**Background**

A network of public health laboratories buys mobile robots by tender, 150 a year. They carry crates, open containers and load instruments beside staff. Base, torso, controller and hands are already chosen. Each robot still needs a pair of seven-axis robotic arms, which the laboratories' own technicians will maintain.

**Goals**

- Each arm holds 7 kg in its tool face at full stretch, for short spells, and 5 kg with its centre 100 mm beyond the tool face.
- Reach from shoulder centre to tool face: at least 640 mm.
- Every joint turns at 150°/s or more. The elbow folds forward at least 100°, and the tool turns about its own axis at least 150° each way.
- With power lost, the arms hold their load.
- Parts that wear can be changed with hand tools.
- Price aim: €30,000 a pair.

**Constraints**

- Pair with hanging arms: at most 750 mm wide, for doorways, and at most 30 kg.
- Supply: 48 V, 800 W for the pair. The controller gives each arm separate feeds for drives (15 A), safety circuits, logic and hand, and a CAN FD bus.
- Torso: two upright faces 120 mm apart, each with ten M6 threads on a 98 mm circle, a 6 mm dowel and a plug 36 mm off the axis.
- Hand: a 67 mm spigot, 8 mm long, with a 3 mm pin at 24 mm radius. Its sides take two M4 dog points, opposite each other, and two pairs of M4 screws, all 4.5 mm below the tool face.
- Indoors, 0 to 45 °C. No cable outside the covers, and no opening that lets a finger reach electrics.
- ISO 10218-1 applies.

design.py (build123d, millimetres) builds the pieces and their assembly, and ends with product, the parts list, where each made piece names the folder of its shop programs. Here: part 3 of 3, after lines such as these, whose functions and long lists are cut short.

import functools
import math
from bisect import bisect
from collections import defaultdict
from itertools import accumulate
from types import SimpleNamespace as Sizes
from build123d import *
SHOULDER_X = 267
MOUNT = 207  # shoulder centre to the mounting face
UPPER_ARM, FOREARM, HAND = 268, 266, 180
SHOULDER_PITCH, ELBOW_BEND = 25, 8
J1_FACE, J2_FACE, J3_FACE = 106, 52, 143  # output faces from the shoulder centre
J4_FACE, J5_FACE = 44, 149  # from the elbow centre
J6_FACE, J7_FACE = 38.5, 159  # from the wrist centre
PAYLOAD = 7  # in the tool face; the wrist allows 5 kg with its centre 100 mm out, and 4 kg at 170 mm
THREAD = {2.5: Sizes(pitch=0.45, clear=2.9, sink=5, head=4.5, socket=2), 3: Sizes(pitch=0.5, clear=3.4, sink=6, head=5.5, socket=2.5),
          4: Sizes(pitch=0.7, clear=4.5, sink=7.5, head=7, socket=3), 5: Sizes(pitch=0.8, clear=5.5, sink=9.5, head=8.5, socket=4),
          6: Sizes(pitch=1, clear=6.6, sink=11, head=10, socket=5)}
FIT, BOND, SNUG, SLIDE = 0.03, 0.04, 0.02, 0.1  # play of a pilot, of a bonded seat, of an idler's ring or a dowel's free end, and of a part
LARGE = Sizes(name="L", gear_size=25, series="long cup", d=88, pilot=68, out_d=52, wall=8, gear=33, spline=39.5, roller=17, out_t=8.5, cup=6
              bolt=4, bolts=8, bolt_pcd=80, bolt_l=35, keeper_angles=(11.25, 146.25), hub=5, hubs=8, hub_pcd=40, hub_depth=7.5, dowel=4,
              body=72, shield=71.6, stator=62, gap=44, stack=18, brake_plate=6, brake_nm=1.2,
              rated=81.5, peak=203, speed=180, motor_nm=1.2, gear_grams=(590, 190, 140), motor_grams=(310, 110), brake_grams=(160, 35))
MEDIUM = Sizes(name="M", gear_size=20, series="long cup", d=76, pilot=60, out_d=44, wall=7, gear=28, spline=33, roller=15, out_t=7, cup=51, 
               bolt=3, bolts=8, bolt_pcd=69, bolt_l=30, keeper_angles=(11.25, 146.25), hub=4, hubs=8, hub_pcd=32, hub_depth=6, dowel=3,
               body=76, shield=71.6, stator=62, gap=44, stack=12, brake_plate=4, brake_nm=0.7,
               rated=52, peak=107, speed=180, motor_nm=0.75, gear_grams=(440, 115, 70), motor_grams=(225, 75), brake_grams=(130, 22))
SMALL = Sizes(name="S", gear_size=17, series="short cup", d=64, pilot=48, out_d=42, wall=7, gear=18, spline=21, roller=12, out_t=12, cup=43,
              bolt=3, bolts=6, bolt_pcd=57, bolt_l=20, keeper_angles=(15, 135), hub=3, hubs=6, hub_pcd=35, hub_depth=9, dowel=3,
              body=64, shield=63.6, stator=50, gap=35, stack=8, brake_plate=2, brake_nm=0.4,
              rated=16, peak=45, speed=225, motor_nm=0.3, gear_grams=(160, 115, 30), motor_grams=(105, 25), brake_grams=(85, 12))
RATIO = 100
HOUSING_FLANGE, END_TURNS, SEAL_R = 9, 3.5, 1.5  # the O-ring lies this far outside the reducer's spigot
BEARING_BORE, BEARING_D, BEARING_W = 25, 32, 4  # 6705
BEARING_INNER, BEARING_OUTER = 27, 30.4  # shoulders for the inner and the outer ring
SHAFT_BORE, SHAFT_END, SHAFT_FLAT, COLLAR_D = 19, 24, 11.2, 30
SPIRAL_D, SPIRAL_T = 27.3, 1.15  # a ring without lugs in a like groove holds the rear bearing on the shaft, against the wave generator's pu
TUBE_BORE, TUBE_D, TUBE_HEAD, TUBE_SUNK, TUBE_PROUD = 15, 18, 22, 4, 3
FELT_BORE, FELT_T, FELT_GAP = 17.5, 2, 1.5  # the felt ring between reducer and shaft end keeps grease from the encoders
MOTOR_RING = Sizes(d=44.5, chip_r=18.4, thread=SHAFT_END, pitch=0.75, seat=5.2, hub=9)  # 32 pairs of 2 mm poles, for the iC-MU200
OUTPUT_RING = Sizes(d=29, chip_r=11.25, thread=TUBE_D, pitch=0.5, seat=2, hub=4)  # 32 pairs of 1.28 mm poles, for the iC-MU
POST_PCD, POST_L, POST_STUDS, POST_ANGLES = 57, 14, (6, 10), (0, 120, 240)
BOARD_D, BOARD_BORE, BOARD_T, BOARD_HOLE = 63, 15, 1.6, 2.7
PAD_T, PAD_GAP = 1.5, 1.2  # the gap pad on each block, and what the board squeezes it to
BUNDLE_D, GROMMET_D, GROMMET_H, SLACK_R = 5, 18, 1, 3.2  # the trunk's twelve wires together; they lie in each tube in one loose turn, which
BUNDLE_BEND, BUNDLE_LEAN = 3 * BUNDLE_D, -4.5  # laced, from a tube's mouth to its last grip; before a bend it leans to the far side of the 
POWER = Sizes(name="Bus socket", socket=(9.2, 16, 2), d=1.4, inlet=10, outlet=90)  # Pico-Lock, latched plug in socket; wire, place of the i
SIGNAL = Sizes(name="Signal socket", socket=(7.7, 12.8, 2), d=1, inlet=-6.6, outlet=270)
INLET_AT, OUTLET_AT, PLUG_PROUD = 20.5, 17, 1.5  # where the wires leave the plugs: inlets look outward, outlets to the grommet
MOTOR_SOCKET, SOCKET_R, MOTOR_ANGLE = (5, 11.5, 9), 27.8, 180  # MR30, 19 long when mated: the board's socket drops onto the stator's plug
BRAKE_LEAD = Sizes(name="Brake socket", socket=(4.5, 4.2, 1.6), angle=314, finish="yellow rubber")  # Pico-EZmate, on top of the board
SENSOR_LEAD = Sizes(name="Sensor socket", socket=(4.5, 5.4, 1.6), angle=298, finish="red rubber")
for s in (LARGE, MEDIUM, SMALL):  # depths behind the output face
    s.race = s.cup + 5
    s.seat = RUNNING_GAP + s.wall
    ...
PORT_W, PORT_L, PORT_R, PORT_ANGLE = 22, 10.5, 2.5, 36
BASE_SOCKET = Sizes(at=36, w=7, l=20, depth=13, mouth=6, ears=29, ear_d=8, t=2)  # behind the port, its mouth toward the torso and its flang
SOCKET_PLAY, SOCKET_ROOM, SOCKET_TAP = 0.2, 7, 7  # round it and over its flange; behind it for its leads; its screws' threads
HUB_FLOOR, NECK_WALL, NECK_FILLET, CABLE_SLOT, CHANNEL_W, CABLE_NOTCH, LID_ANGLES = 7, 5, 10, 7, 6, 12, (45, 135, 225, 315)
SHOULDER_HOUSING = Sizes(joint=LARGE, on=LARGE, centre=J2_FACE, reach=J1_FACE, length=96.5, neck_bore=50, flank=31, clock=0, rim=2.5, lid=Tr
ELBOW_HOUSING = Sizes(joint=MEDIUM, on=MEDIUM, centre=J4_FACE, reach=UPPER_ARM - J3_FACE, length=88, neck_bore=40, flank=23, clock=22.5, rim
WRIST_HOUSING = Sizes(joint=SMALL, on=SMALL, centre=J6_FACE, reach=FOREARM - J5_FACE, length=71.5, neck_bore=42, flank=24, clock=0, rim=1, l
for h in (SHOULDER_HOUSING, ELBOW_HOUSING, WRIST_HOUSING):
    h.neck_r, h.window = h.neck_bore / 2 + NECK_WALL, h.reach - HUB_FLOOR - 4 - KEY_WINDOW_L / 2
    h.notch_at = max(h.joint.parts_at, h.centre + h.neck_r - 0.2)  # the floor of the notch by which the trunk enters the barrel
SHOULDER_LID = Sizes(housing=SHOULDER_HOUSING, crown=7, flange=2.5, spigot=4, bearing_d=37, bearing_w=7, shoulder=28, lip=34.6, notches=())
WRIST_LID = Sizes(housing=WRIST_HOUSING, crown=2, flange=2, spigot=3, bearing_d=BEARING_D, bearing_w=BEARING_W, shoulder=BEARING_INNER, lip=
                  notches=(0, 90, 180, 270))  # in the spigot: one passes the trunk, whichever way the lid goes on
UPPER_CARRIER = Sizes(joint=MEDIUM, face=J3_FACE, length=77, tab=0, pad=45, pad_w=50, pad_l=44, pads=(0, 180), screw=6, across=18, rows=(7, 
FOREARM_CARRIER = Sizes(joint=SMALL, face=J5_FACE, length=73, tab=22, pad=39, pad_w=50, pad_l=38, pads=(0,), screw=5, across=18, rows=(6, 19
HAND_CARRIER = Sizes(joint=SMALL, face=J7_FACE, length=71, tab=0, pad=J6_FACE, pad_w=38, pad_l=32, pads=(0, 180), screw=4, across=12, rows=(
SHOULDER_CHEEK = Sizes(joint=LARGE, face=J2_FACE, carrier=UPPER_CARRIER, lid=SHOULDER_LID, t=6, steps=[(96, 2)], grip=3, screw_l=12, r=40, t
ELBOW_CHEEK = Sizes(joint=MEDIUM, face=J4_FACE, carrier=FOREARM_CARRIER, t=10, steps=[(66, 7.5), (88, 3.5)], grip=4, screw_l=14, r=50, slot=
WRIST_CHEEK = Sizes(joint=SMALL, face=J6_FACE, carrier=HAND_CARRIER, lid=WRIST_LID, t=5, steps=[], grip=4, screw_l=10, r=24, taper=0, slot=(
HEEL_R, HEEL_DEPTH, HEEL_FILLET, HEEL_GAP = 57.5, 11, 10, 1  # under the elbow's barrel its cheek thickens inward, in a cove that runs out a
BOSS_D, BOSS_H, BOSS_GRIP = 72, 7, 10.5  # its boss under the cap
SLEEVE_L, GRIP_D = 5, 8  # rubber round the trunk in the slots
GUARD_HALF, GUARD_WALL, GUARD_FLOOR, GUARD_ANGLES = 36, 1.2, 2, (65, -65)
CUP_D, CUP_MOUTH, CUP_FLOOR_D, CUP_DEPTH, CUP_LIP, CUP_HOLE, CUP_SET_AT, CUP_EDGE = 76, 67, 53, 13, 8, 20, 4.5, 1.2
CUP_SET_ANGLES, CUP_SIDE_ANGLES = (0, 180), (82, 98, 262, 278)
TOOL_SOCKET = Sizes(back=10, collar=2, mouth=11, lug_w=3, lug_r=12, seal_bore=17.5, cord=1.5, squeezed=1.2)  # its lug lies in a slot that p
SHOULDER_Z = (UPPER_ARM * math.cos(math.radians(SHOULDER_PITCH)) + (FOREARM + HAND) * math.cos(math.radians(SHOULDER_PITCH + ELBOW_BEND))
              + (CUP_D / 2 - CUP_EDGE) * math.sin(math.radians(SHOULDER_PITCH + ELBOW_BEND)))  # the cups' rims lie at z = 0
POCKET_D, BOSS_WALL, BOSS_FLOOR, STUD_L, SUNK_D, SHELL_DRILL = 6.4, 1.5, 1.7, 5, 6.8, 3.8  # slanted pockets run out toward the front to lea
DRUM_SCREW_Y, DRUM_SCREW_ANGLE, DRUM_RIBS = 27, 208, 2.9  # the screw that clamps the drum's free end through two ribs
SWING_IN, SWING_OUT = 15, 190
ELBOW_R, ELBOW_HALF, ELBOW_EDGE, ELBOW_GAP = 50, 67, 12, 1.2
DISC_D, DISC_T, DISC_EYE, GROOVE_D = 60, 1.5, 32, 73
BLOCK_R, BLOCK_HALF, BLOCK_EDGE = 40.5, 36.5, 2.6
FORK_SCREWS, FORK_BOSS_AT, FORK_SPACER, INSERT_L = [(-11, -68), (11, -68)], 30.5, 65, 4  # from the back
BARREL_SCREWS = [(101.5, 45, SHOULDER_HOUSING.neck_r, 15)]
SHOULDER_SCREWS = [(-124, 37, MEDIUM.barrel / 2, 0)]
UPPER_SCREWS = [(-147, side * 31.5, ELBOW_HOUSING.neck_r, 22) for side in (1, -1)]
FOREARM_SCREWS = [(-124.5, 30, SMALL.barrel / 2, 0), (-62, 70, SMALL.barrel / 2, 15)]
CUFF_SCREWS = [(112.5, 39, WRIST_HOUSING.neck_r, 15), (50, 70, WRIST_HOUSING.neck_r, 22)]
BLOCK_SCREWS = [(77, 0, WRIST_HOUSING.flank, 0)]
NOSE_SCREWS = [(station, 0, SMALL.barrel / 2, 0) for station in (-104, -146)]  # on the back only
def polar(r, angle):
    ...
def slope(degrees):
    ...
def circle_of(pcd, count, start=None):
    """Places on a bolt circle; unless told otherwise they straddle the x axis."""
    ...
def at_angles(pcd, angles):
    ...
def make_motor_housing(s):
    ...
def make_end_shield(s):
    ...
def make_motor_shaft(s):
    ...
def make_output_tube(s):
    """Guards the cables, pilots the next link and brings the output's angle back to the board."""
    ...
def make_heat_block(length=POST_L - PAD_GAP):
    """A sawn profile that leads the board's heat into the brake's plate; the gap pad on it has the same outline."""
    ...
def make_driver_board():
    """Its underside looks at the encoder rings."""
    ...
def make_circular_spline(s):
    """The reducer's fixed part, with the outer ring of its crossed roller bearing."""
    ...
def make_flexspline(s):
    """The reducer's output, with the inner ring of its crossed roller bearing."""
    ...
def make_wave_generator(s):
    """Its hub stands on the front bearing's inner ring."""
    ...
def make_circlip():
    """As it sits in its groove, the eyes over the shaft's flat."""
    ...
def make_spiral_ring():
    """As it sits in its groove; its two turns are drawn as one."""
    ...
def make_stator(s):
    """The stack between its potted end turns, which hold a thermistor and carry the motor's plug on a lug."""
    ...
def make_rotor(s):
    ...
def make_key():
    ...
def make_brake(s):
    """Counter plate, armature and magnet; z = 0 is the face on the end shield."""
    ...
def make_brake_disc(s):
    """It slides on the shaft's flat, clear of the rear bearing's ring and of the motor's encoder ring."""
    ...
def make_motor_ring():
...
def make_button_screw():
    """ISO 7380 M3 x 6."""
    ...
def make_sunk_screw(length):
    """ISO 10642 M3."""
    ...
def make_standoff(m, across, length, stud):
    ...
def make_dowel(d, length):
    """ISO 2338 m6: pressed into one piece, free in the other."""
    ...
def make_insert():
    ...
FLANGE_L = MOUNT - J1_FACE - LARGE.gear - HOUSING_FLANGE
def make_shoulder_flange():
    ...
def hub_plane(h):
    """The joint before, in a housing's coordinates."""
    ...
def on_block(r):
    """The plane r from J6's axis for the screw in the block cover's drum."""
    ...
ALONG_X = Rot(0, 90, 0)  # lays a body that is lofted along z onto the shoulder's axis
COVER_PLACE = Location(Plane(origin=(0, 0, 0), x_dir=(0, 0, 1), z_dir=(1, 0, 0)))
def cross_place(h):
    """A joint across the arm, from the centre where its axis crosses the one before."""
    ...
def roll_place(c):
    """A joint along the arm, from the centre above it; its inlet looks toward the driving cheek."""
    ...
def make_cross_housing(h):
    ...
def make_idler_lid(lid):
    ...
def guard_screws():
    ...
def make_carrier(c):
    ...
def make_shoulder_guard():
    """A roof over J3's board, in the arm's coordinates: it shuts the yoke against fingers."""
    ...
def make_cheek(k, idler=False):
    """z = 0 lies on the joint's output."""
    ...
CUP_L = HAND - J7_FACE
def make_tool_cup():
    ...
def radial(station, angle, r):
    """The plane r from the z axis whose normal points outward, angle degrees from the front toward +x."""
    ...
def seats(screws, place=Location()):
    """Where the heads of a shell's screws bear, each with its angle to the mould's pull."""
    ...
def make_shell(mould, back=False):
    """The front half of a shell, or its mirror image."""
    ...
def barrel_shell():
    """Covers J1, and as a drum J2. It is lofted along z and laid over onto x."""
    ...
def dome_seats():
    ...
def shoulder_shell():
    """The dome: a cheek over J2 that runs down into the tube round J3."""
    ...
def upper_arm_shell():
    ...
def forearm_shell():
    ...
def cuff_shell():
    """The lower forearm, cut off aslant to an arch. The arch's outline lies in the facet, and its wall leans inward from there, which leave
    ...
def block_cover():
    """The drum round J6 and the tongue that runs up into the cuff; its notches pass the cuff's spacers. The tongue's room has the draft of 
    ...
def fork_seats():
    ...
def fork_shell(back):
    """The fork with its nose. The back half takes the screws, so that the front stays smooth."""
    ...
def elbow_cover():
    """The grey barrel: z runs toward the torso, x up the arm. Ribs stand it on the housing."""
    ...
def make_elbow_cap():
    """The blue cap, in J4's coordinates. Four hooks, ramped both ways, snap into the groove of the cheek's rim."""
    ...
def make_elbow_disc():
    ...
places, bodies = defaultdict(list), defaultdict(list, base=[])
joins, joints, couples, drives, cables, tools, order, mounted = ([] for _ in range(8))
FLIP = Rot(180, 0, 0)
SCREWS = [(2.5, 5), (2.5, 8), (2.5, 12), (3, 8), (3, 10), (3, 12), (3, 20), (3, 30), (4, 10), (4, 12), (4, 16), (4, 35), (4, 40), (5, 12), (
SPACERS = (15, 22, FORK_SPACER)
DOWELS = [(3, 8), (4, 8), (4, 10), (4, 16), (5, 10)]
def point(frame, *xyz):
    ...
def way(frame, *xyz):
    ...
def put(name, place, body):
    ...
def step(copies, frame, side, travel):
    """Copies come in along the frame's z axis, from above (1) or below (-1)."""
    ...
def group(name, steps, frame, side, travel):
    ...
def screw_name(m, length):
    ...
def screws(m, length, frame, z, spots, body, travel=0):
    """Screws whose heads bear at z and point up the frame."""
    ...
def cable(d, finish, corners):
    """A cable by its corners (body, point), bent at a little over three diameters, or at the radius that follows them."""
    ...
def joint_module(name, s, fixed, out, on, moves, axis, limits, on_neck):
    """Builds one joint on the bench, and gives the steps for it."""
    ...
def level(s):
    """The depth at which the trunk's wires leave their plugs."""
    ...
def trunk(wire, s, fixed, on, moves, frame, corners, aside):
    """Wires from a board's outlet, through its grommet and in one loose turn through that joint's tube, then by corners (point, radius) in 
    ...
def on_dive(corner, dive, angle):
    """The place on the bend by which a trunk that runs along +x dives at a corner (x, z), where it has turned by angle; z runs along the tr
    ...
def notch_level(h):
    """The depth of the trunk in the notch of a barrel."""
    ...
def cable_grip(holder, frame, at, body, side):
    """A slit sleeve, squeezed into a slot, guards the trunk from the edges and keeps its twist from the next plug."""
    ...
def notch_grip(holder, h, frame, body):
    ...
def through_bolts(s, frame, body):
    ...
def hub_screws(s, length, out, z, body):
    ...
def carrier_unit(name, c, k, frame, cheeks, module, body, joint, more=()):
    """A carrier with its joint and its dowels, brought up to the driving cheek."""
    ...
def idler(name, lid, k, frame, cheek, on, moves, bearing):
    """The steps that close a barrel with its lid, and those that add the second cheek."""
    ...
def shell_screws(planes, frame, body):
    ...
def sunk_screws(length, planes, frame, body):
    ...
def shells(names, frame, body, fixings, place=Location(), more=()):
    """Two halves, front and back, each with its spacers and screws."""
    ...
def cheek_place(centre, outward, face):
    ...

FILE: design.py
def build_arm(side, sign):
    """sign: -1 for the right arm, which hangs at -x."""
    root, turned = Pos(sign * SHOULDER_X, 0, SHOULDER_Z), Rot(0, 0, 90 + 90 * sign)
    pitched = root * Rot(-SHOULDER_PITCH, 0, 0)
    bent = pitched * Pos(0, 0, -UPPER_ARM) * Rot(-ELBOW_BEND, 0, 0)
    shoulder, fore = pitched * turned, bent * turned
    elbow, wrist = shoulder * Pos(0, 0, -UPPER_ARM), fore * Pos(0, 0, -FOREARM)
    link = ["base", *(f"{side} {n}" for n in ("shoulder", "upper arm root", "upper arm", "forearm", "wrist block", "fork", "tool cup"))]
    names = [f"{side} J{k + 1} {n}" for k, n in enumerate(("shoulder pitch", "shoulder swing", "upper arm roll", "elbow", "forearm roll", "wrist pitch", "flange roll"))]
    sizes = [LARGE, LARGE, MEDIUM, MEDIUM, SMALL, SMALL, SMALL]
    h2, h4, h6 = shoulder * cross_place(SHOULDER_HOUSING), elbow * cross_place(ELBOW_HOUSING), wrist * cross_place(WRIST_HOUSING)
    hub = lambda frame, h: frame * hub_plane(h).location * Rot(0, 0, h.clock)
    j1 = root * Location(Plane(origin=(-sign * J1_FACE, 0, 0), x_dir=(0, *polar(1, 270 - PORT_ANGLE)), z_dir=(sign, 0, 0)))
    fixed = [j1, h2, shoulder * roll_place(UPPER_CARRIER), h4, fore * roll_place(FOREARM_CARRIER), h6, wrist * roll_place(HAND_CARRIER)]
    out = [hub(h2, SHOULDER_HOUSING), cheek_place(shoulder, (0, -1, 0), J2_FACE), hub(h4, ELBOW_HOUSING), cheek_place(fore, (-1, 0, 0), J4_FACE),
           hub(h6, WRIST_HOUSING), cheek_place(wrist, (-1, 0, 0), J6_FACE), fixed[6] * Rot(0, 0, -90 * sign)]
    idle2, idle6 = cheek_place(shoulder, (0, 1, 0), J2_FACE), cheek_place(wrist, (1, 0, 0), J6_FACE)
    forward, roll = [-1, 0, 0], [-175, 175]
    axes = [forward, way(shoulder, 0, 1, 0), way(shoulder, 0, 0, sign), forward, way(fore, 0, 0, sign), forward, way(fore, 0, 0, sign)]
    limits = [[a - SHOULDER_PITCH for a in roll], [-SWING_IN, SWING_OUT], roll, [-87 - ELBOW_BEND, 112 - ELBOW_BEND], roll, [-90, 90], roll]
    module = [joint_module(names[k], sizes[k], fixed[k], out[k], link[k], link[k + 1], axes[k], limits[k], k == 0) for k in range(7)]

    flange = put("Shoulder flange", j1 * Pos(0, 0, -LARGE.gear - HOUSING_FLANGE), "base")
    port = places["Shoulder flange"][-1] * Pos(0, 0, SOCKET_PLAY - FLANGE_L) * FLIP
    base_socket, housing, bush = put("Base socket", port, "base"), put("Shoulder housing", h2, link[1]), put("Hub grip", out[0] * Pos(0, 0, (TUBE_PROUD + HUB_FLOOR) / 2), link[1])
    mounted.append(flange)
    joins.append([bush, housing, "glue"])
    lid, second = idler("Shoulder", SHOULDER_LID, SHOULDER_CHEEK, h2, idle2, link[1], link[2], 6805)
    seat = barrel_shell().sunk[0]
    guard = [step(put("Shoulder guard", shoulder, link[2]), shoulder, 1, 20),
             screws(2.5, 8, fixed[2] * FLIP, UPPER_CARRIER.length + GUARD_FLOOR, [(x, -y) for x, y in guard_screws()], link[2])]
    order.extend([
        step(flange, j1, 1, 60), step(base_socket, port, 1, 20), *sunk_screws(8, [Plane(origin=at) for at in socket_screws()], port, "base"),
        *group(names[0], module[0], j1, 1, 70), screws(LARGE.bolt, 40, j1, -LARGE.seat, circle_of(LARGE.bolt_pcd, LARGE.bolts, 0), "base"),
        step(housing, out[0], 1, 20), hub_screws(LARGE, 12, out[0], HUB_FLOOR, link[1]), step(bush, out[0], 1, 10),
        *group(names[1], module[1], h2, -1, 110), through_bolts(LARGE, h2, link[1]), *lid,
        *shells(["Barrel shell A", "Barrel shell B"], shoulder, link[1], BARREL_SCREWS, ALONG_X),
        *sunk_screws(8, [seat, Plane(Pos(0, 2 * DRUM_SCREW_Y, 0) * seat.location)], shoulder, link[1]),
        step(put("Shoulder drive cheek", out[1], link[2]), out[1], 1, 20), hub_screws(LARGE, 12, out[1], SHOULDER_CHEEK.t, link[2]),
        *carrier_unit("Upper arm carrier", UPPER_CARRIER, SHOULDER_CHEEK, fixed[2], [out[1], idle2], module[2], link[2], names[2], guard), *second,
        step(put("Elbow housing", h4, link[3]), out[2], 1, 20), hub_screws(MEDIUM, 12, out[2], HUB_FLOOR, link[3]),
        *group(names[3], module[3], h4, -1, 110), through_bolts(MEDIUM, h4, link[3]), notch_grip("Elbow housing", ELBOW_HOUSING, h4, link[3])])
    at = elbow * COVER_PLACE
    cover, disc = put("Elbow cover", at, link[3]), put("Elbow disc", at * Pos(0, 0, ELBOW_HALF - DISC_T), link[3])
    cheek, cap = put("Elbow cheek", out[3], link[4]), put("Elbow cap", out[3], link[4])
    joins.extend([[disc, cover, "glue"], [cap, cheek, "snap"]])
    lid, second = idler("Wrist", WRIST_LID, WRIST_CHEEK, h6, idle6, link[5], link[6], 6705)
    order.extend([
        step(cover, at, 1, 120), *sunk_screws(10, elbow_cover().sunk, at, link[3]), step(disc, at, 1, 10),
        step(cheek, out[3], 1, 20), hub_screws(MEDIUM, 16, out[3], BOSS_GRIP, link[4]),
        *carrier_unit("Forearm carrier", FOREARM_CARRIER, ELBOW_CHEEK, fixed[4], [out[3]], module[4], link[4], names[4]),
        step(put("Wrist housing", h6, link[5]), out[4], 1, 20), hub_screws(SMALL, 12, out[4], HUB_FLOOR, link[5]),
        *group(names[5], module[5], h6, -1, 90), through_bolts(SMALL, h6, link[5]), notch_grip("Wrist housing", WRIST_HOUSING, h6, link[5]), *lid,
        *shells(["Block cover", "Block cover"], wrist, link[5], BLOCK_SCREWS),
        *sunk_screws(8, [Plane(Rot(0, 0, a) * on_block(BLOCK_R).location) for a in (0, 180)], wrist, link[5]),
        step(put("Wrist drive cheek", out[5], link[6]), out[5], 1, 20), hub_screws(SMALL, 10, out[5], WRIST_CHEEK.t, link[6]),
        *carrier_unit("Hand carrier", HAND_CARRIER, WRIST_CHEEK, fixed[6], [out[5], idle6], module[6], link[6], names[6]), *second])
    cup, socket = put("Tool cup", out[6], link[7]), put("Tool socket", out[6], link[7])
    seal = put("Socket O-ring", out[6] * Pos(0, 0, TUBE_PROUD + TOOL_SOCKET.squeezed / 2), link[7])
    order.extend([step(seal, out[6], 1, 20), step(socket, out[6], 1, 20), step(cup, out[6], 1, 20), hub_screws(SMALL, 10, out[6], CUP_L - CUP_DEPTH - SMALL.hub - 0.5, link[7])])
    for angle in CUP_SET_ANGLES:
        at = out[6] * radial(CUP_L - CUP_SET_AT, angle + 90, CUP_D / 2 - 0.3).location
        order.append(step(put("Set screw M4x6, nylon patch", at, link[7]), at, 1, 10))

    # Each trunk: the frame that it crosses, its corners (x, z) there while it is laced, and those (x, share of the way across, depth) where its wires fan out to the next joint's inlets
    over, gap = lambda k: max(k.channel or k.t, TUBE_PROUD) + BUNDLE_D / 2 + 0.4, (LARGE.body + LARGE.bore) / 4
    neck = lambda h: -h.centre - h.neck_r + NECK_WALL / 2
    along = lambda h, *corners: [(h.reach + 2, -h.centre), *corners]
    across = lambda k, dive: [(BUNDLE_LEAN, over(k) - BUNDLE_BEND - 3), (BUNDLE_LEAN, over(k)), dive]
    rise = [(27, 0, level(SMALL) + 14), (27, 1, level(SMALL) + 7), (27, 1, level(SMALL))]
    dive2, dive4, dive6 = (60, over(SHOULDER_CHEEK)), (65, over(ELBOW_CHEEK)), (60, over(WRIST_CHEEK))
    dive3, dive5, low3, low5 = 76, 70, notch_level(ELBOW_HOUSING), notch_level(WRIST_HOUSING)
    slant = lambda z: (dive5 + (z + J6_FACE) / slope(60), z)
    routes = [(h2, along(SHOULDER_HOUSING, (gap, -J2_FACE)), [(gap, 0, 79), (36, 1, 88), (36, 1, level(LARGE))]),
              (out[1], across(SHOULDER_CHEEK, dive2), [(37, 0, J3_FACE - dive2[0]), (25, 1, level(MEDIUM))]),
              (h4, along(ELBOW_HOUSING, (dive3, -J4_FACE), (dive3, -low3)), [(35, 0, low3), (24, 1, level(MEDIUM))]),
              (out[3], across(ELBOW_CHEEK, dive4), [(27, 0, J5_FACE - dive4[0]), *rise]),
              (h6, along(WRIST_HOUSING, slant(-J6_FACE), slant(-low5)), [(29.5, 0, low5), (23.5, 1, level(SMALL))]),
              (out[5], across(WRIST_CHEEK, dive6), [(27, 0, J7_FACE - sum(dive6) - J6_FACE + 27), *rise])]
    for k, (frame, corners, last) in enumerate(routes):
        ahead = fixed[k + 1]
        for wire in (POWER, SIGNAL):
            near = math.copysign(0.6 * (POWER.d + SIGNAL.d - wire.d), wire.inlet)
            aside = near * round(Plane(frame).y_dir.dot(Plane(ahead).y_dir))
            laced = [(point(frame, x, aside, z), BUNDLE_BEND if n else 0) for n, (x, z) in enumerate(corners)]
            fanned = [(point(ahead, x, wire.inlet if share else near, -depth), 0) for x, share, depth in [*last, (INLET_AT, 1, level(sizes[k + 1]))]]
            trunk(wire, sizes[k], fixed[k], link[k], link[k + 1], frame, laced + fanned, aside)
    x5, z5 = slant(neck(WRIST_HOUSING))
    order.extend([cable_grip("Shoulder drive cheek", out[1], on_dive(dive2, 90, 55), link[2], 1), cable_grip("Elbow housing", h4, Pos(dive3, 0, neck(ELBOW_HOUSING)), link[3], -1),
                  cable_grip("Elbow cheek", out[3], Pos(dive4[0], 0, SLEEVE_L / 2 - HEEL_DEPTH), link[4], 1), cable_grip("Wrist housing", h6, Pos(x5, 0, z5) * Rot(0, 30, 0), link[5], -1),
                  cable_grip("Wrist drive cheek", out[5], on_dive(dive6, 45, 40), link[6], 1)])
    trunk(SIGNAL, SMALL, fixed[6], link[6], link[7], out[6], [(point(out[6], 0, 0, z - TOOL_SOCKET.back), 0) for z in (-3, 0)], 0.1)
    for wire in (POWER, SIGNAL):  # the base socket's leads turn in the room behind it, and pass the board's rim
        back, hand = MOUNT - J1_FACE - SOCKET_PLAY - BASE_SOCKET.depth, math.copysign(1, wire.inlet)
        corners = [(BASE_SOCKET.at, 4 * hand, back), (BASE_SOCKET.at, 4 * hand, back - 5), (31.5, 14.5 * hand, back - 5), (31.5, 14.5 * hand, level(LARGE)),
                   (23.5, wire.inlet, level(LARGE)), (INLET_AT, wire.inlet, level(LARGE))]
        cable(wire.d, "black rubber", [("base", point(j1, x, y, -depth)) for x, y, depth in corners])

    order.extend([
        step(cap, out[3], 1, 20),
        *shells(["Shoulder shell A", "Shoulder shell B"], shoulder, link[2], SHOULDER_SCREWS, more=dome_seats()),
        *shells(["Upper arm shell", "Upper arm shell"], shoulder, link[3], UPPER_SCREWS),
        *shells(["Forearm shell A", "Forearm shell B"], fore, link[4], FOREARM_SCREWS),
        *shells(["Cuff shell A", "Cuff shell B"], wrist, link[5], CUFF_SCREWS)])
    face = bent * Pos(0, 0, -FOREARM)
    rear, back = face * Rot(-90, 0, 0), face * Rot(0, 0, 180)
    shell, spots = put("Fork front shell", face, link[6]), [rear * Pos(x, -z, -FORK_BOSS_AT) for x, z in FORK_SCREWS]
    inserts, posts = ([put(name, at, link[6]) for at in spots] for name in ("Insert M3", f"Spacer M3x{FORK_SPACER}"))
    joins.extend([insert, shell, "press"] for insert in inserts)
    order.extend([step(put("Fork back shell", back, link[6]), rear, 1, 60), *shell_screws(seats(NOSE_SCREWS), back, link[6]),
                  *group(f"{side} fork front", [{"put": [shell]}, step(inserts, rear, 1, 10), step(posts, rear, 1, 10)], rear, -1, 90), *shell_screws(fork_seats(), back, link[6])])
    tools.append({"on": cup, "at": point(out[6], 0, 0, CUP_L), "payload_kg": PAYLOAD})
    return names


def copies(name, piece):
    return [place * piece for place in places[name]]


def pose(seconds, right, left=None):
    return {"move": {**dict(zip(RIGHT, right)), **dict(zip(LEFT, left or right))}, "seconds": seconds}


def made(folder, material, finish):
    return {"folder": folder, "material": material, "finish": finish}


def female(m, spots, top, depth):
    return [{"male": False, "d": m, "pitch": THREAD[m].pitch, "from": [x, y, top], "to": [x, y, top - depth]} for x, y in spots]


def standoff(m, length, stud):
    return {"bought": f"hexagon standoff M{m} x {length}, female, and male {stud} long", "material": "steel", "finish": "blackened steel",
            "threads": [*female(m, [(0, 0)], length, 6), {"male": True, "d": m, "pitch": THREAD[m].pitch, "from": [0, 0, 0], "to": [0, 0, -stud]}]}


def module_pieces(s):
    n, tag = s.name, s.name.lower()
    reducer = f"hollow strain wave reducer size {s.gear_size}, {s.series}, ratio {RATIO}, with crossed roller bearing"
    motor = f"frameless brushless motor {s.stator} x {s.stack}, 48 V, {s.motor_nm} N m, with thermistor, locating lug and MR30 plug"
    brake = {"bought": f"spring-applied holding brake 48 V 5 W, {s.brake_nm} N m", "material": "steel"}
    return {f"Motor housing {n}": made(f"motor_housing_{tag}", ALUMINIUM, "aluminium"), f"Motor shaft {n}": made(f"motor_shaft_{tag}", "alloy steel 42CrMo4", "steel"),
            f"Output tube {n}": made(f"output_tube_{tag}", ALUMINIUM, "aluminium"),
            f"Circular spline {n}": {"bought": reducer, "material": "steel", "finish": "blackened steel", "grams": s.gear_grams[0]},
            f"Flexspline {n}": {"bought": reducer, "material": "steel", "finish": "steel", "grams": s.gear_grams[1], "threads": female(s.hub, circle_of(s.hub_pcd, s.hubs), 0, s.hub_depth)},
            f"Wave generator {n}": {"bought": reducer, "material": "steel", "finish": "brass", "grams": s.gear_grams[2]},
            f"Stator {n}": {"bought": motor, "material": "steel", "finish": "copper", "grams": s.motor_grams[0]},
            f"Rotor {n}": {"bought": motor, "material": "steel", "finish": "dark grey paint", "grams": s.motor_grams[1]},
            f"Brake {n}": {**brake, "finish": "zinc steel", "grams": s.brake_grams[0], "threads": [] if s is SMALL else female(2.5, at_angles(POST_PCD, POST_ANGLES), 0, s.brake_plate)},
            f"Brake disc {n}": {**brake, "finish": "blackened steel", "grams": s.brake_grams[1]},
            f"O-ring {n}": {"bought": f"ORING {s.race + 2 * SEAL_R - 1:g}x1", "material": "rubber NBR"}}


def gauged(datums, at, size):
    """A turned piece's drawing: its seat and register, and one fit, each by a place (r, z)."""
    return {"general": "ISO 2768-mK", "datums": [[0, *datum] for datum in datums], "features": [{"at": [0, *at], "size": size}]}


def encoder_ring(e, material, grams):
    return {"bought": f"magnetic nonius encoder ring {e.d} mm, 32 pole pairs, on a hub M{e.thread} x {e.pitch}", "material": material, "finish": "dark grey paint", "grams": grams,
            "threads": [{"male": False, "d": e.thread, "pitch": e.pitch, "from": [0, 0, e.hub], "to": [0, 0, e.seat]}]}


ALUMINIUM, GREY, BLUE, DARK = "aluminium 6061-T6", "#8b8c8e paint", "#0a4fd0 paint", "#1c1c1e paint"

if __name__ == "__main__":
    RIGHT, LEFT = build_arm("right", -1), build_arm("left", 1)
    assembly = Compound(children=[
        *copies("Shoulder flange", make_shoulder_flange()),  # Shoulder flange
        *copies("Shoulder housing", make_cross_housing(SHOULDER_HOUSING)),  # Shoulder housing
        *copies("Elbow housing", make_cross_housing(ELBOW_HOUSING)),  # Elbow housing
        *copies("Wrist housing", make_cross_housing(WRIST_HOUSING)),  # Wrist housing
        *copies("Upper arm carrier", make_carrier(UPPER_CARRIER)),  # Upper arm carrier
        *copies("Forearm carrier", make_carrier(FOREARM_CARRIER)),  # Forearm carrier
        *copies("Hand carrier", make_carrier(HAND_CARRIER)),  # Hand carrier
        *copies("Shoulder drive cheek", make_cheek(SHOULDER_CHEEK)),  # Shoulder drive cheek
        *copies("Shoulder idler cheek", make_cheek(SHOULDER_CHEEK, idler=True)),  # Shoulder idler cheek
        *copies("Shoulder lid", make_idler_lid(SHOULDER_LID)),  # Shoulder lid
        *copies("Wrist drive cheek", make_cheek(WRIST_CHEEK)),  # Wrist drive cheek
        *copies("Wrist idler cheek", make_cheek(WRIST_CHEEK, idler=True)),  # Wrist idler cheek
        *copies("Wrist lid", make_idler_lid(WRIST_LID)),  # Wrist lid
        *copies("Elbow cheek", make_cheek(ELBOW_CHEEK)),  # Elbow cheek
        *copies("Tool cup", make_tool_cup()),  # Tool cup
        *copies("Barrel shell A", make_shell(barrel_shell())),  # Barrel shell A
        *copies("Barrel shell B", make_shell(barrel_shell(), back=True)),  # Barrel shell B
        *copies("Shoulder shell A", make_shell(shoulder_shell())),  # Shoulder shell A
        *copies("Shoulder shell B", make_shell(shoulder_shell(), back=True)),  # Shoulder shell B
        *copies("Forearm shell A", make_shell(forearm_shell())),  # Forearm shell A
        *copies("Forearm shell B", make_shell(forearm_shell(), back=True)),  # Forearm shell B
        *copies("Cuff shell A", make_shell(cuff_shell())),  # Cuff shell A
        *copies("Cuff shell B", make_shell(cuff_shell(), back=True)),  # Cuff shell B
        *copies("Upper arm shell", make_shell(upper_arm_shell())),  # Upper arm shell
        *copies("Block cover", make_shell(block_cover())),  # Block cover
        *copies("Fork front shell", make_shell(fork_shell(back=False))),  # Fork front shell
        *copies("Fork back shell", make_shell(fork_shell(back=True))),  # Fork back shell
        *copies("Elbow cover", make_shell(elbow_cover())),  # Elbow cover
        *copies("Shoulder guard", make_shoulder_guard()),  # Shoulder guard
        *copies("Elbow cap", make_elbow_cap()),  # Elbow cap
        *copies("Elbow disc", make_elbow_disc()),  # Elbow disc
        *copies("Motor housing L", make_motor_housing(LARGE)),  # Motor housing L
        *copies("Motor shaft L", make_motor_shaft(LARGE)),  # Motor shaft L
        *copies("Output tube L", make_output_tube(LARGE)),  # Output tube L
        *copies("Circular spline L", make_circular_spline(LARGE)),  # Circular spline L
        *copies("Flexspline L", make_flexspline(LARGE)),  # Flexspline L
        *copies("Wave generator L", make_wave_generator(LARGE)),  # Wave generator L
        *copies("Stator L", make_stator(LARGE)),  # Stator L
        *copies("Rotor L", make_rotor(LARGE)),  # Rotor L
        *copies("O-ring L", make_o_ring(LARGE.race / 2 + SEAL_R)),  # O-ring L
        *copies("End shield L", make_end_shield(LARGE)),  # End shield L
        *copies("Brake L", make_brake(LARGE)),  # Brake L
        *copies("Brake disc L", make_brake_disc(LARGE)),  # Brake disc L
        *copies("Motor housing M", make_motor_housing(MEDIUM)),  # Motor housing M
        *copies("Motor shaft M", make_motor_shaft(MEDIUM)),  # Motor shaft M
        *copies("Output tube M", make_output_tube(MEDIUM)),  # Output tube M
        *copies("Circular spline M", make_circular_spline(MEDIUM)),  # Circular spline M
        *copies("Flexspline M", make_flexspline(MEDIUM)),  # Flexspline M
        *copies("Wave generator M", make_wave_generator(MEDIUM)),  # Wave generator M
        *copies("Stator M", make_stator(MEDIUM)),  # Stator M
        *copies("Rotor M", make_rotor(MEDIUM)),  # Rotor M
        *copies("O-ring M", make_o_ring(MEDIUM.race / 2 + SEAL_R)),  # O-ring M
        *copies("Brake M", make_brake(MEDIUM)),  # Brake M
        *copies("Brake disc M", make_brake_disc(MEDIUM)),  # Brake disc M
        *copies("Motor housing S", make_motor_housing(SMALL)),  # Motor housing S
        *copies("Motor shaft S", make_motor_shaft(SMALL)),  # Motor shaft S
        *copies("Output tube S", make_output_tube(SMALL)),  # Output tube S
        *copies("Circular spline S", make_circular_spline(SMALL)),  # Circular spline S
        *copies("Flexspline S", make_flexspline(SMALL)),  # Flexspline S
        *copies("Wave generator S", make_wave_generator(SMALL)),  # Wave generator S
        *copies("Stator S", make_stator(SMALL)),  # Stator S
        *copies("Rotor S", make_rotor(SMALL)),  # Rotor S
        *copies("O-ring S", make_o_ring(SMALL.race / 2 + SEAL_R)),  # O-ring S
        *copies("End shield S", make_end_shield(SMALL)),  # End shield S
        *copies("Brake S", make_brake(SMALL)),  # Brake S
        *copies("Brake disc S", make_brake_disc(SMALL)),  # Brake disc S
        *copies("Rotor key", make_key()),  # Rotor key
        *copies("Felt ring", make_sleeve(FELT_BORE, TUBE_HEAD, FELT_T)),  # Felt ring
        *copies("Circlip 24", make_circlip()),  # Circlip 24
        *copies("Spiral ring 24", make_spiral_ring()),  # Spiral ring 24
        *copies("Grommet", make_grommet()),  # Grommet
        *copies("Cable grip 5", make_sleeve(BUNDLE_D, GRIP_D, SLEEVE_L)),  # Cable grip 5
        *copies("Hub grip", make_sleeve(BUNDLE_D, TUBE_HEAD - BOND, HUB_FLOOR - TUBE_PROUD)),  # Hub grip
        *copies("Motor encoder ring", make_motor_ring()),  # Motor encoder ring
        *copies("Output encoder ring", make_output_ring()),  # Output encoder ring
        *copies("Driver board", make_driver_board()),  # Driver board
        *copies("Heat block", make_heat_block()),  # Heat block
        *copies("Thermal pad", make_heat_block(PAD_T)),  # Thermal pad
        *copies("Standoff", make_standoff(2.5, 4.5, POST_L, POST_STUDS[1])),  # Standoff
        *copies("Standoff, short stud", make_standoff(2.5, 4.5, POST_L, POST_STUDS[0])),  # Standoff, short stud
        *copies("Spacer M3x15", make_standoff(3, 5.5, 15, STUD_L)),  # Spacer M3x15
        *copies("Spacer M3x22", make_standoff(3, 5.5, 22, STUD_L)),  # Spacer M3x22
        *copies("Spacer M3x65", make_standoff(3, 5.5, 65, STUD_L)),  # Spacer M3x65
        *copies("Bus socket", make_socket(POWER.socket)),  # Bus socket
        *copies("Signal socket", make_socket(SIGNAL.socket)),  # Signal socket
        *copies("Motor socket", make_socket(MOTOR_SOCKET)),  # Motor socket
        *copies("Brake socket", make_socket(BRAKE_LEAD.socket)),  # Brake socket
        *copies("Sensor socket", make_socket(SENSOR_LEAD.socket)),  # Sensor socket
        *copies("Base socket", make_base_socket()),  # Base socket
        *copies("Tool socket", make_tool_socket()),  # Tool socket
        *copies("Socket O-ring", make_o_ring((TOOL_SOCKET.seal_bore + TOOL_SOCKET.cord) / 2, TOOL_SOCKET.cord)),  # Socket O-ring
        *copies("Bearing 6705 inner ring", make_bearing_ring(BEARING_BORE, BEARING_D, BEARING_W, False, BEARING_INNER)),  # Bearing 6705 inner ring
        *copies("Bearing 6705 outer ring", make_bearing_ring(BEARING_BORE, BEARING_D, BEARING_W, True, BEARING_INNER)),  # Bearing 6705 outer ring
        *copies("Bearing 6805 inner ring", make_bearing_ring(BEARING_BORE, SHOULDER_LID.bearing_d, SHOULDER_LID.bearing_w, False, 28.8)),  # Bearing 6805 inner ring
        *copies("Bearing 6805 outer ring", make_bearing_ring(BEARING_BORE, SHOULDER_LID.bearing_d, SHOULDER_LID.bearing_w, True, 28.8)),  # Bearing 6805 outer ring
        *copies("Screw M2.5x5, thread lock", make_screw(2.5, 5)),  # Screw M2.5x5, thread lock
        *copies("Screw M2.5x8, thread lock", make_screw(2.5, 8)),  # Screw M2.5x8, thread lock
        *copies("Screw M2.5x12, thread lock", make_screw(2.5, 12)),  # Screw M2.5x12, thread lock
        *copies("Screw M3x8, thread lock", make_screw(3, 8)),  # Screw M3x8, thread lock
        *copies("Screw M3x10, thread lock", make_screw(3, 10)),  # Screw M3x10, thread lock
        *copies("Screw M3x12, thread lock", make_screw(3, 12)),  # Screw M3x12, thread lock
        *copies("Screw M3x20, thread lock", make_screw(3, 20)),  # Screw M3x20, thread lock
        *copies("Screw M3x30, thread lock", make_screw(3, 30)),  # Screw M3x30, thread lock
        *copies("Screw M4x10, thread lock", make_screw(4, 10)),  # Screw M4x10, thread lock
        *copies("Screw M4x12, thread lock", make_screw(4, 12)),  # Screw M4x12, thread lock
        *copies("Screw M4x16, thread lock", make_screw(4, 16)),  # Screw M4x16, thread lock
        *copies("Screw M4x35, thread lock", make_screw(4, 35)),  # Screw M4x35, thread lock
        *copies("Screw M4x40, thread lock", make_screw(4, 40)),  # Screw M4x40, thread lock
        *copies("Screw M5x12, thread lock", make_screw(5, 12)),  # Screw M5x12, thread lock
        *copies("Screw M5x14, thread lock", make_screw(5, 14)),  # Screw M5x14, thread lock
        *copies("Screw M6x12, thread lock", make_screw(6, 12)),  # Screw M6x12, thread lock
        *copies("Dowel 3x8", make_dowel(3, 8)),  # Dowel 3x8
        *copies("Dowel 4x8", make_dowel(4, 8)),  # Dowel 4x8
        *copies("Dowel 4x10", make_dowel(4, 10)),  # Dowel 4x10
        *copies("Dowel 4x16", make_dowel(4, 16)),  # Dowel 4x16
        *copies("Dowel 5x10", make_dowel(5, 10)),  # Dowel 5x10
        *copies("Button screw M3x6, nylon patch", make_button_screw()),  # Button screw M3x6, nylon patch
        *copies("Sunk screw M3x8, nylon patch", make_sunk_screw(8)),  # Sunk screw M3x8, nylon patch
        *copies("Sunk screw M3x10, nylon patch", make_sunk_screw(10)),  # Sunk screw M3x10, nylon patch
        *copies("Set screw M4x6, nylon patch", make_set_screw()),  # Set screw M4x6, nylon patch
        *copies("Insert M3", make_insert()),  # Insert M3
    ])

    product = {
        "name": "Seven-axis robot arm pair",
        "yearly": 150,
        "pieces": {
            **{name: made(name.lower().replace(" ", "_"), ALUMINIUM, "aluminium") for name in (
                "Shoulder flange", "Tool cup", "Upper arm carrier", "Forearm carrier", "Hand carrier", "Shoulder drive cheek", "Shoulder idler cheek", "Elbow housing")},
            **{name: made(name.lower().replace(" ", "_"), ALUMINIUM, DARK) for name in (
                "Shoulder housing", "Wrist housing", "Shoulder lid", "Wrist lid", "Wrist drive cheek", "Wrist idler cheek")},

            **{name: made(name.lower().replace(" ", "_"), "PC-ABS", GREY) for name in (
                "Barrel shell A", "Barrel shell B", "Shoulder shell A", "Shoulder shell B", "Upper arm shell", "Elbow cover", "Forearm shell A", "Forearm shell B",
                "Cuff shell A", "Cuff shell B", "Block cover", "Fork front shell", "Fork back shell")},
            "Elbow cheek": made("elbow_cheek", "aluminium 7075-T6", DARK),
            "Heat block": made("heat_block", "aluminium 6063-T6", "aluminium"),
            "Thermal pad": {"bought": f"thermal gap pad {PAD_T} mm, 5 W/mK, insulating, die-cut, tacky", "material": "silicone", "finish": "grey rubber"},
            "Socket O-ring": {"bought": f"ORING {TOOL_SOCKET.seal_bore}x{TOOL_SOCKET.cord}", "material": "rubber NBR"},
            "Elbow cap": made("elbow_cap", "PA12", BLUE),
            "Shoulder guard": made("shoulder_guard", "PA12", "black plastic"),
            "Elbow disc": made("elbow_disc", ALUMINIUM, BLUE),
            "Driver board": made("driver_board", "FR4", "green plastic"),
            **module_pieces(LARGE), **module_pieces(MEDIUM), **module_pieces(SMALL),
            **{f"End shield {n}": made(f"end_shield_{n.lower()}", ALUMINIUM, "aluminium") for n in "LS"},
            "Felt ring": {"bought": f"felt ring {FELT_BORE} x {TUBE_HEAD} x {FELT_T}", "material": "felt", "finish": "felt"},
            "Circlip 24": {"bought": "circlip DIN 471 24 x 1.2", "material": "spring steel", "finish": "blackened steel", "flexible": True},
            "Spiral ring 24": {"bought": f"spiral retaining ring {SHAFT_END} x {SPIRAL_T}, external, for a DIN 471 groove", "material": "spring steel", "finish": "blackened steel", "flexible": True},
            "Grommet": {"bought": f"flanged rubber bush {BUNDLE_D} x {BOARD_BORE}, slit", "material": "rubber", "finish": "black rubber"},
            "Cable grip 5": {"bought": f"rubber hose {BUNDLE_D} x {GRIP_D}, cut to {SLEEVE_L} and slit", "material": "rubber", "finish": "black rubber"},
            "Hub grip": {"bought": f"rubber washer {BUNDLE_D} x {TUBE_HEAD} x {HUB_FLOOR - TUBE_PROUD}, slit", "material": "rubber", "finish": "black rubber"},
            "Rotor key": {"bought": "parallel key DIN 6885 A 3x3x8", "material": "steel", "finish": "steel"},
            "Motor encoder ring": encoder_ring(MOTOR_RING, "aluminium", 14),
            "Output encoder ring": encoder_ring(OUTPUT_RING, "steel", 6),
            "Standoff": standoff(2.5, POST_L, POST_STUDS[1]),
            "Standoff, short stud": standoff(2.5, POST_L, POST_STUDS[0]),
            **{f"Spacer M3x{length}": standoff(3, length, STUD_L) for length in SPACERS},
            "Bus socket": {"bought": "Pico-Lock 2.0 six-pole latching socket with plug, three poles a side, 15 A, 30 A peak", "material": "PA6", "finish": "black plastic", "grams": 0.8},
            "Signal socket": {"bought": "Pico-Lock 1.5 six-pole latching socket with plug, 3 A", "material": "PA6", "finish": "black plastic", "grams": 0.4},
            "Motor socket": {"bought": "MR30 keyed three-pole board socket, 15 A, 30 A peak", "material": "PA6", "finish": "yellow plastic", "grams": 1.2},
            "Brake socket": {"bought": "Pico-EZmate two-pole keyed socket with plug, 3 A", "material": "PA6", "finish": "white plastic", "grams": 0.1},
            "Sensor socket": {"bought": "Pico-EZmate three-pole keyed socket with plug, 2 A", "material": "PA6", "finish": "white plastic", "grams": 0.1},
            "Base socket": {"bought": "flanged keyed latching socket in a metal shell, with leads, two power and six signal poles, 48 V 20 A, 30 A peak", "material": "aluminium", "finish": "nickel", "grams": 6},
            "Tool socket": {"bought": "keyed round four-pole panel socket 15 mm with a locating lug and potted leads, 48 V 6 A", "material": "PA6", "finish": "black plastic", "grams": 4},
            **{f"Bearing 6705 {part} ring": {"bought": "sealed ball bearing 6705-2RS 25 x 32 x 4", "material": "steel", "finish": "steel", "grams": grams} for part, grams in (("inner", 2.5), ("outer", 4.5))},
            **{f"Bearing 6805 {part} ring": {"bought": "BEARING 6805"} for part in ("inner", "outer")},
            **{screw_name(m, length): {"bought": f"ISO4762 M{m}x{length}", "finish": "blackened steel"} for m, length in SCREWS},
            **{f"Dowel {d}x{length}": {"bought": f"ISO2338 {d}x{length}"} for d, length in DOWELS},
            "Button screw M3x6, nylon patch": {"bought": "ISO7380 M3x6", "finish": "blackened steel"},
            **{f"Sunk screw M3x{length}, nylon patch": {"bought": f"ISO10642 M3x{length}", "finish": "blackened steel"} for length in (8, 10)},
            "Set screw M4x6, nylon patch": {"bought": "set screw with dog point, ISO 4028 M4 x 6", "material": "stainless steel", "finish": "stainless steel",
                                            "threads": [{"male": True, "d": 4, "pitch": THREAD[4].pitch, "from": [0, 0, 0], "to": [0, 0, -5]}]},
            "Insert M3": {"bought": "INSERT M3x4"},
        },
        "tolerances": {  # the end shield's spigot in the stator's bore: both are turned and gauged
            **{f"Motor housing {s.name}": gauged([(s.d / 2 - 1, -s.gear), (s.race / 2, -s.gear - 1)], (s.stator / 2, 1 - s.shield_at), "H7") for s in (LARGE, MEDIUM, SMALL)},
            **{f"End shield {s.name}": gauged([(s.shield / 2 - 1, 0), ((s.stator - FIT) / 2, 1)], ((s.stator - FIT) / 2, 1), "h7") for s in (LARGE, SMALL)},
        },
        "bodies": dict(bodies),
        "joins": joins,  # glue is medium thread lock on the encoder rings, heat-conducting epoxy under the heat blocks, retaining compound between other metals, and elastic on rubber and plastic; the fork's inserts are set by heat, not pressed
        "joints": joints,
        "couples": couples,
        "drives": drives,  # stretched out with the payload, the shoulder asks 78 N m, the elbow 41 and the wrist 14; their brakes hold 120, 70 and 40
        "tools": tools,
        # Each arm has four 48 V feeds from the controller in the torso; they and the CAN FD pair enter by the base socket in the mounting face.
        #   Drive: 15 A lasting and 30 A peak, behind the controller's contactor, 15 A fuse and braking resistor. It feeds only the half bridges (22 A peak), and these the motor by the MR30.
        #   Safe: 2 A fuse, behind the stop relay. It feeds only the brake coils and the gate drivers' 12 V; no motor can feed it back.
        #   Control: 1 A fuse, always on. It feeds 5 V for the encoder chips, and 3.3 V for controller, amplifiers and transceiver.
        #   Tool: a 2 A electronic fuse, off until a hand is asked for. Its wire only passes the boards, to the 6 A tool socket; a short in the hand touches no other feed.
        # The trunk (6 x 0.5 mm2 for the drive feed, 6 x 0.25 mm2 for the rest) runs from each board's outlets through that joint's tube to the next inlets; tool feed, return and CAN go on to the tool socket.
        #   One wire of each group of six is drawn; every channel, slot and notch on the way passes all twelve, laced to 5 across and bent at 15
        # CAN FD: the transceivers stand 70 V either way and their clamps 54 V, so a feed that touches the pair stops the bus, closes the brakes and harms nothing.
        # Brake: by the yellow lead from its low-side switch, lifted with 48 V and held at half duty (1.25 W). Thermistor: by the red lead; the board cuts the torque back from 90 C in the winding.
        # Encoders: two chips under the board read the motor ring and the output ring, with no cable. The controller checks one against the other, and trips the stop relay at the end of a range (soft limits, ISO 10218-1).
        # The stop button opens the safe feed and the contactor: the gates go dead and every brake closes, while encoders and hand stay powered.
        # To free someone, a hold-to-run button on the controller closes the safe feed alone: the chosen brake lifts, with no drive power.
        # There is no fan: each board's heat goes through two gap pads and blocks into its joint, the joint's through paste into the frames, and by the shoulder flange into the torso. Rated torques at full stretch are for short spells.
        "cables": cables,
        "order": order,  # each trunk is threaded and plugged as its joint goes on, before the grommet closes round it, which no step here says
        "show": [pose(1.2, (10, 35, 20, 55, 60, -25, 40)), pose(0.9, (20, 8, -12, 50, 90, -30, 0)), pose(1, (48, 10, -12, 62, 90, -30, 25)),
                 pose(1.4, (25, 55, -45, 80, -40, 50, -100), (30, 25, -30, 75, 30, 40, 60)), pose(1.1, (25, 55, -45, 80, -40, 50, 100), (30, 25, -30, 75, -20, 55, -30)),
                 pose(1.3, (0,) * 7)],
        "stands": False,
        "mounted": mounted,
        "spec": {"grams": 27000, "volts": 48, "watts": 800, "celsius": [0, 45]},
    }
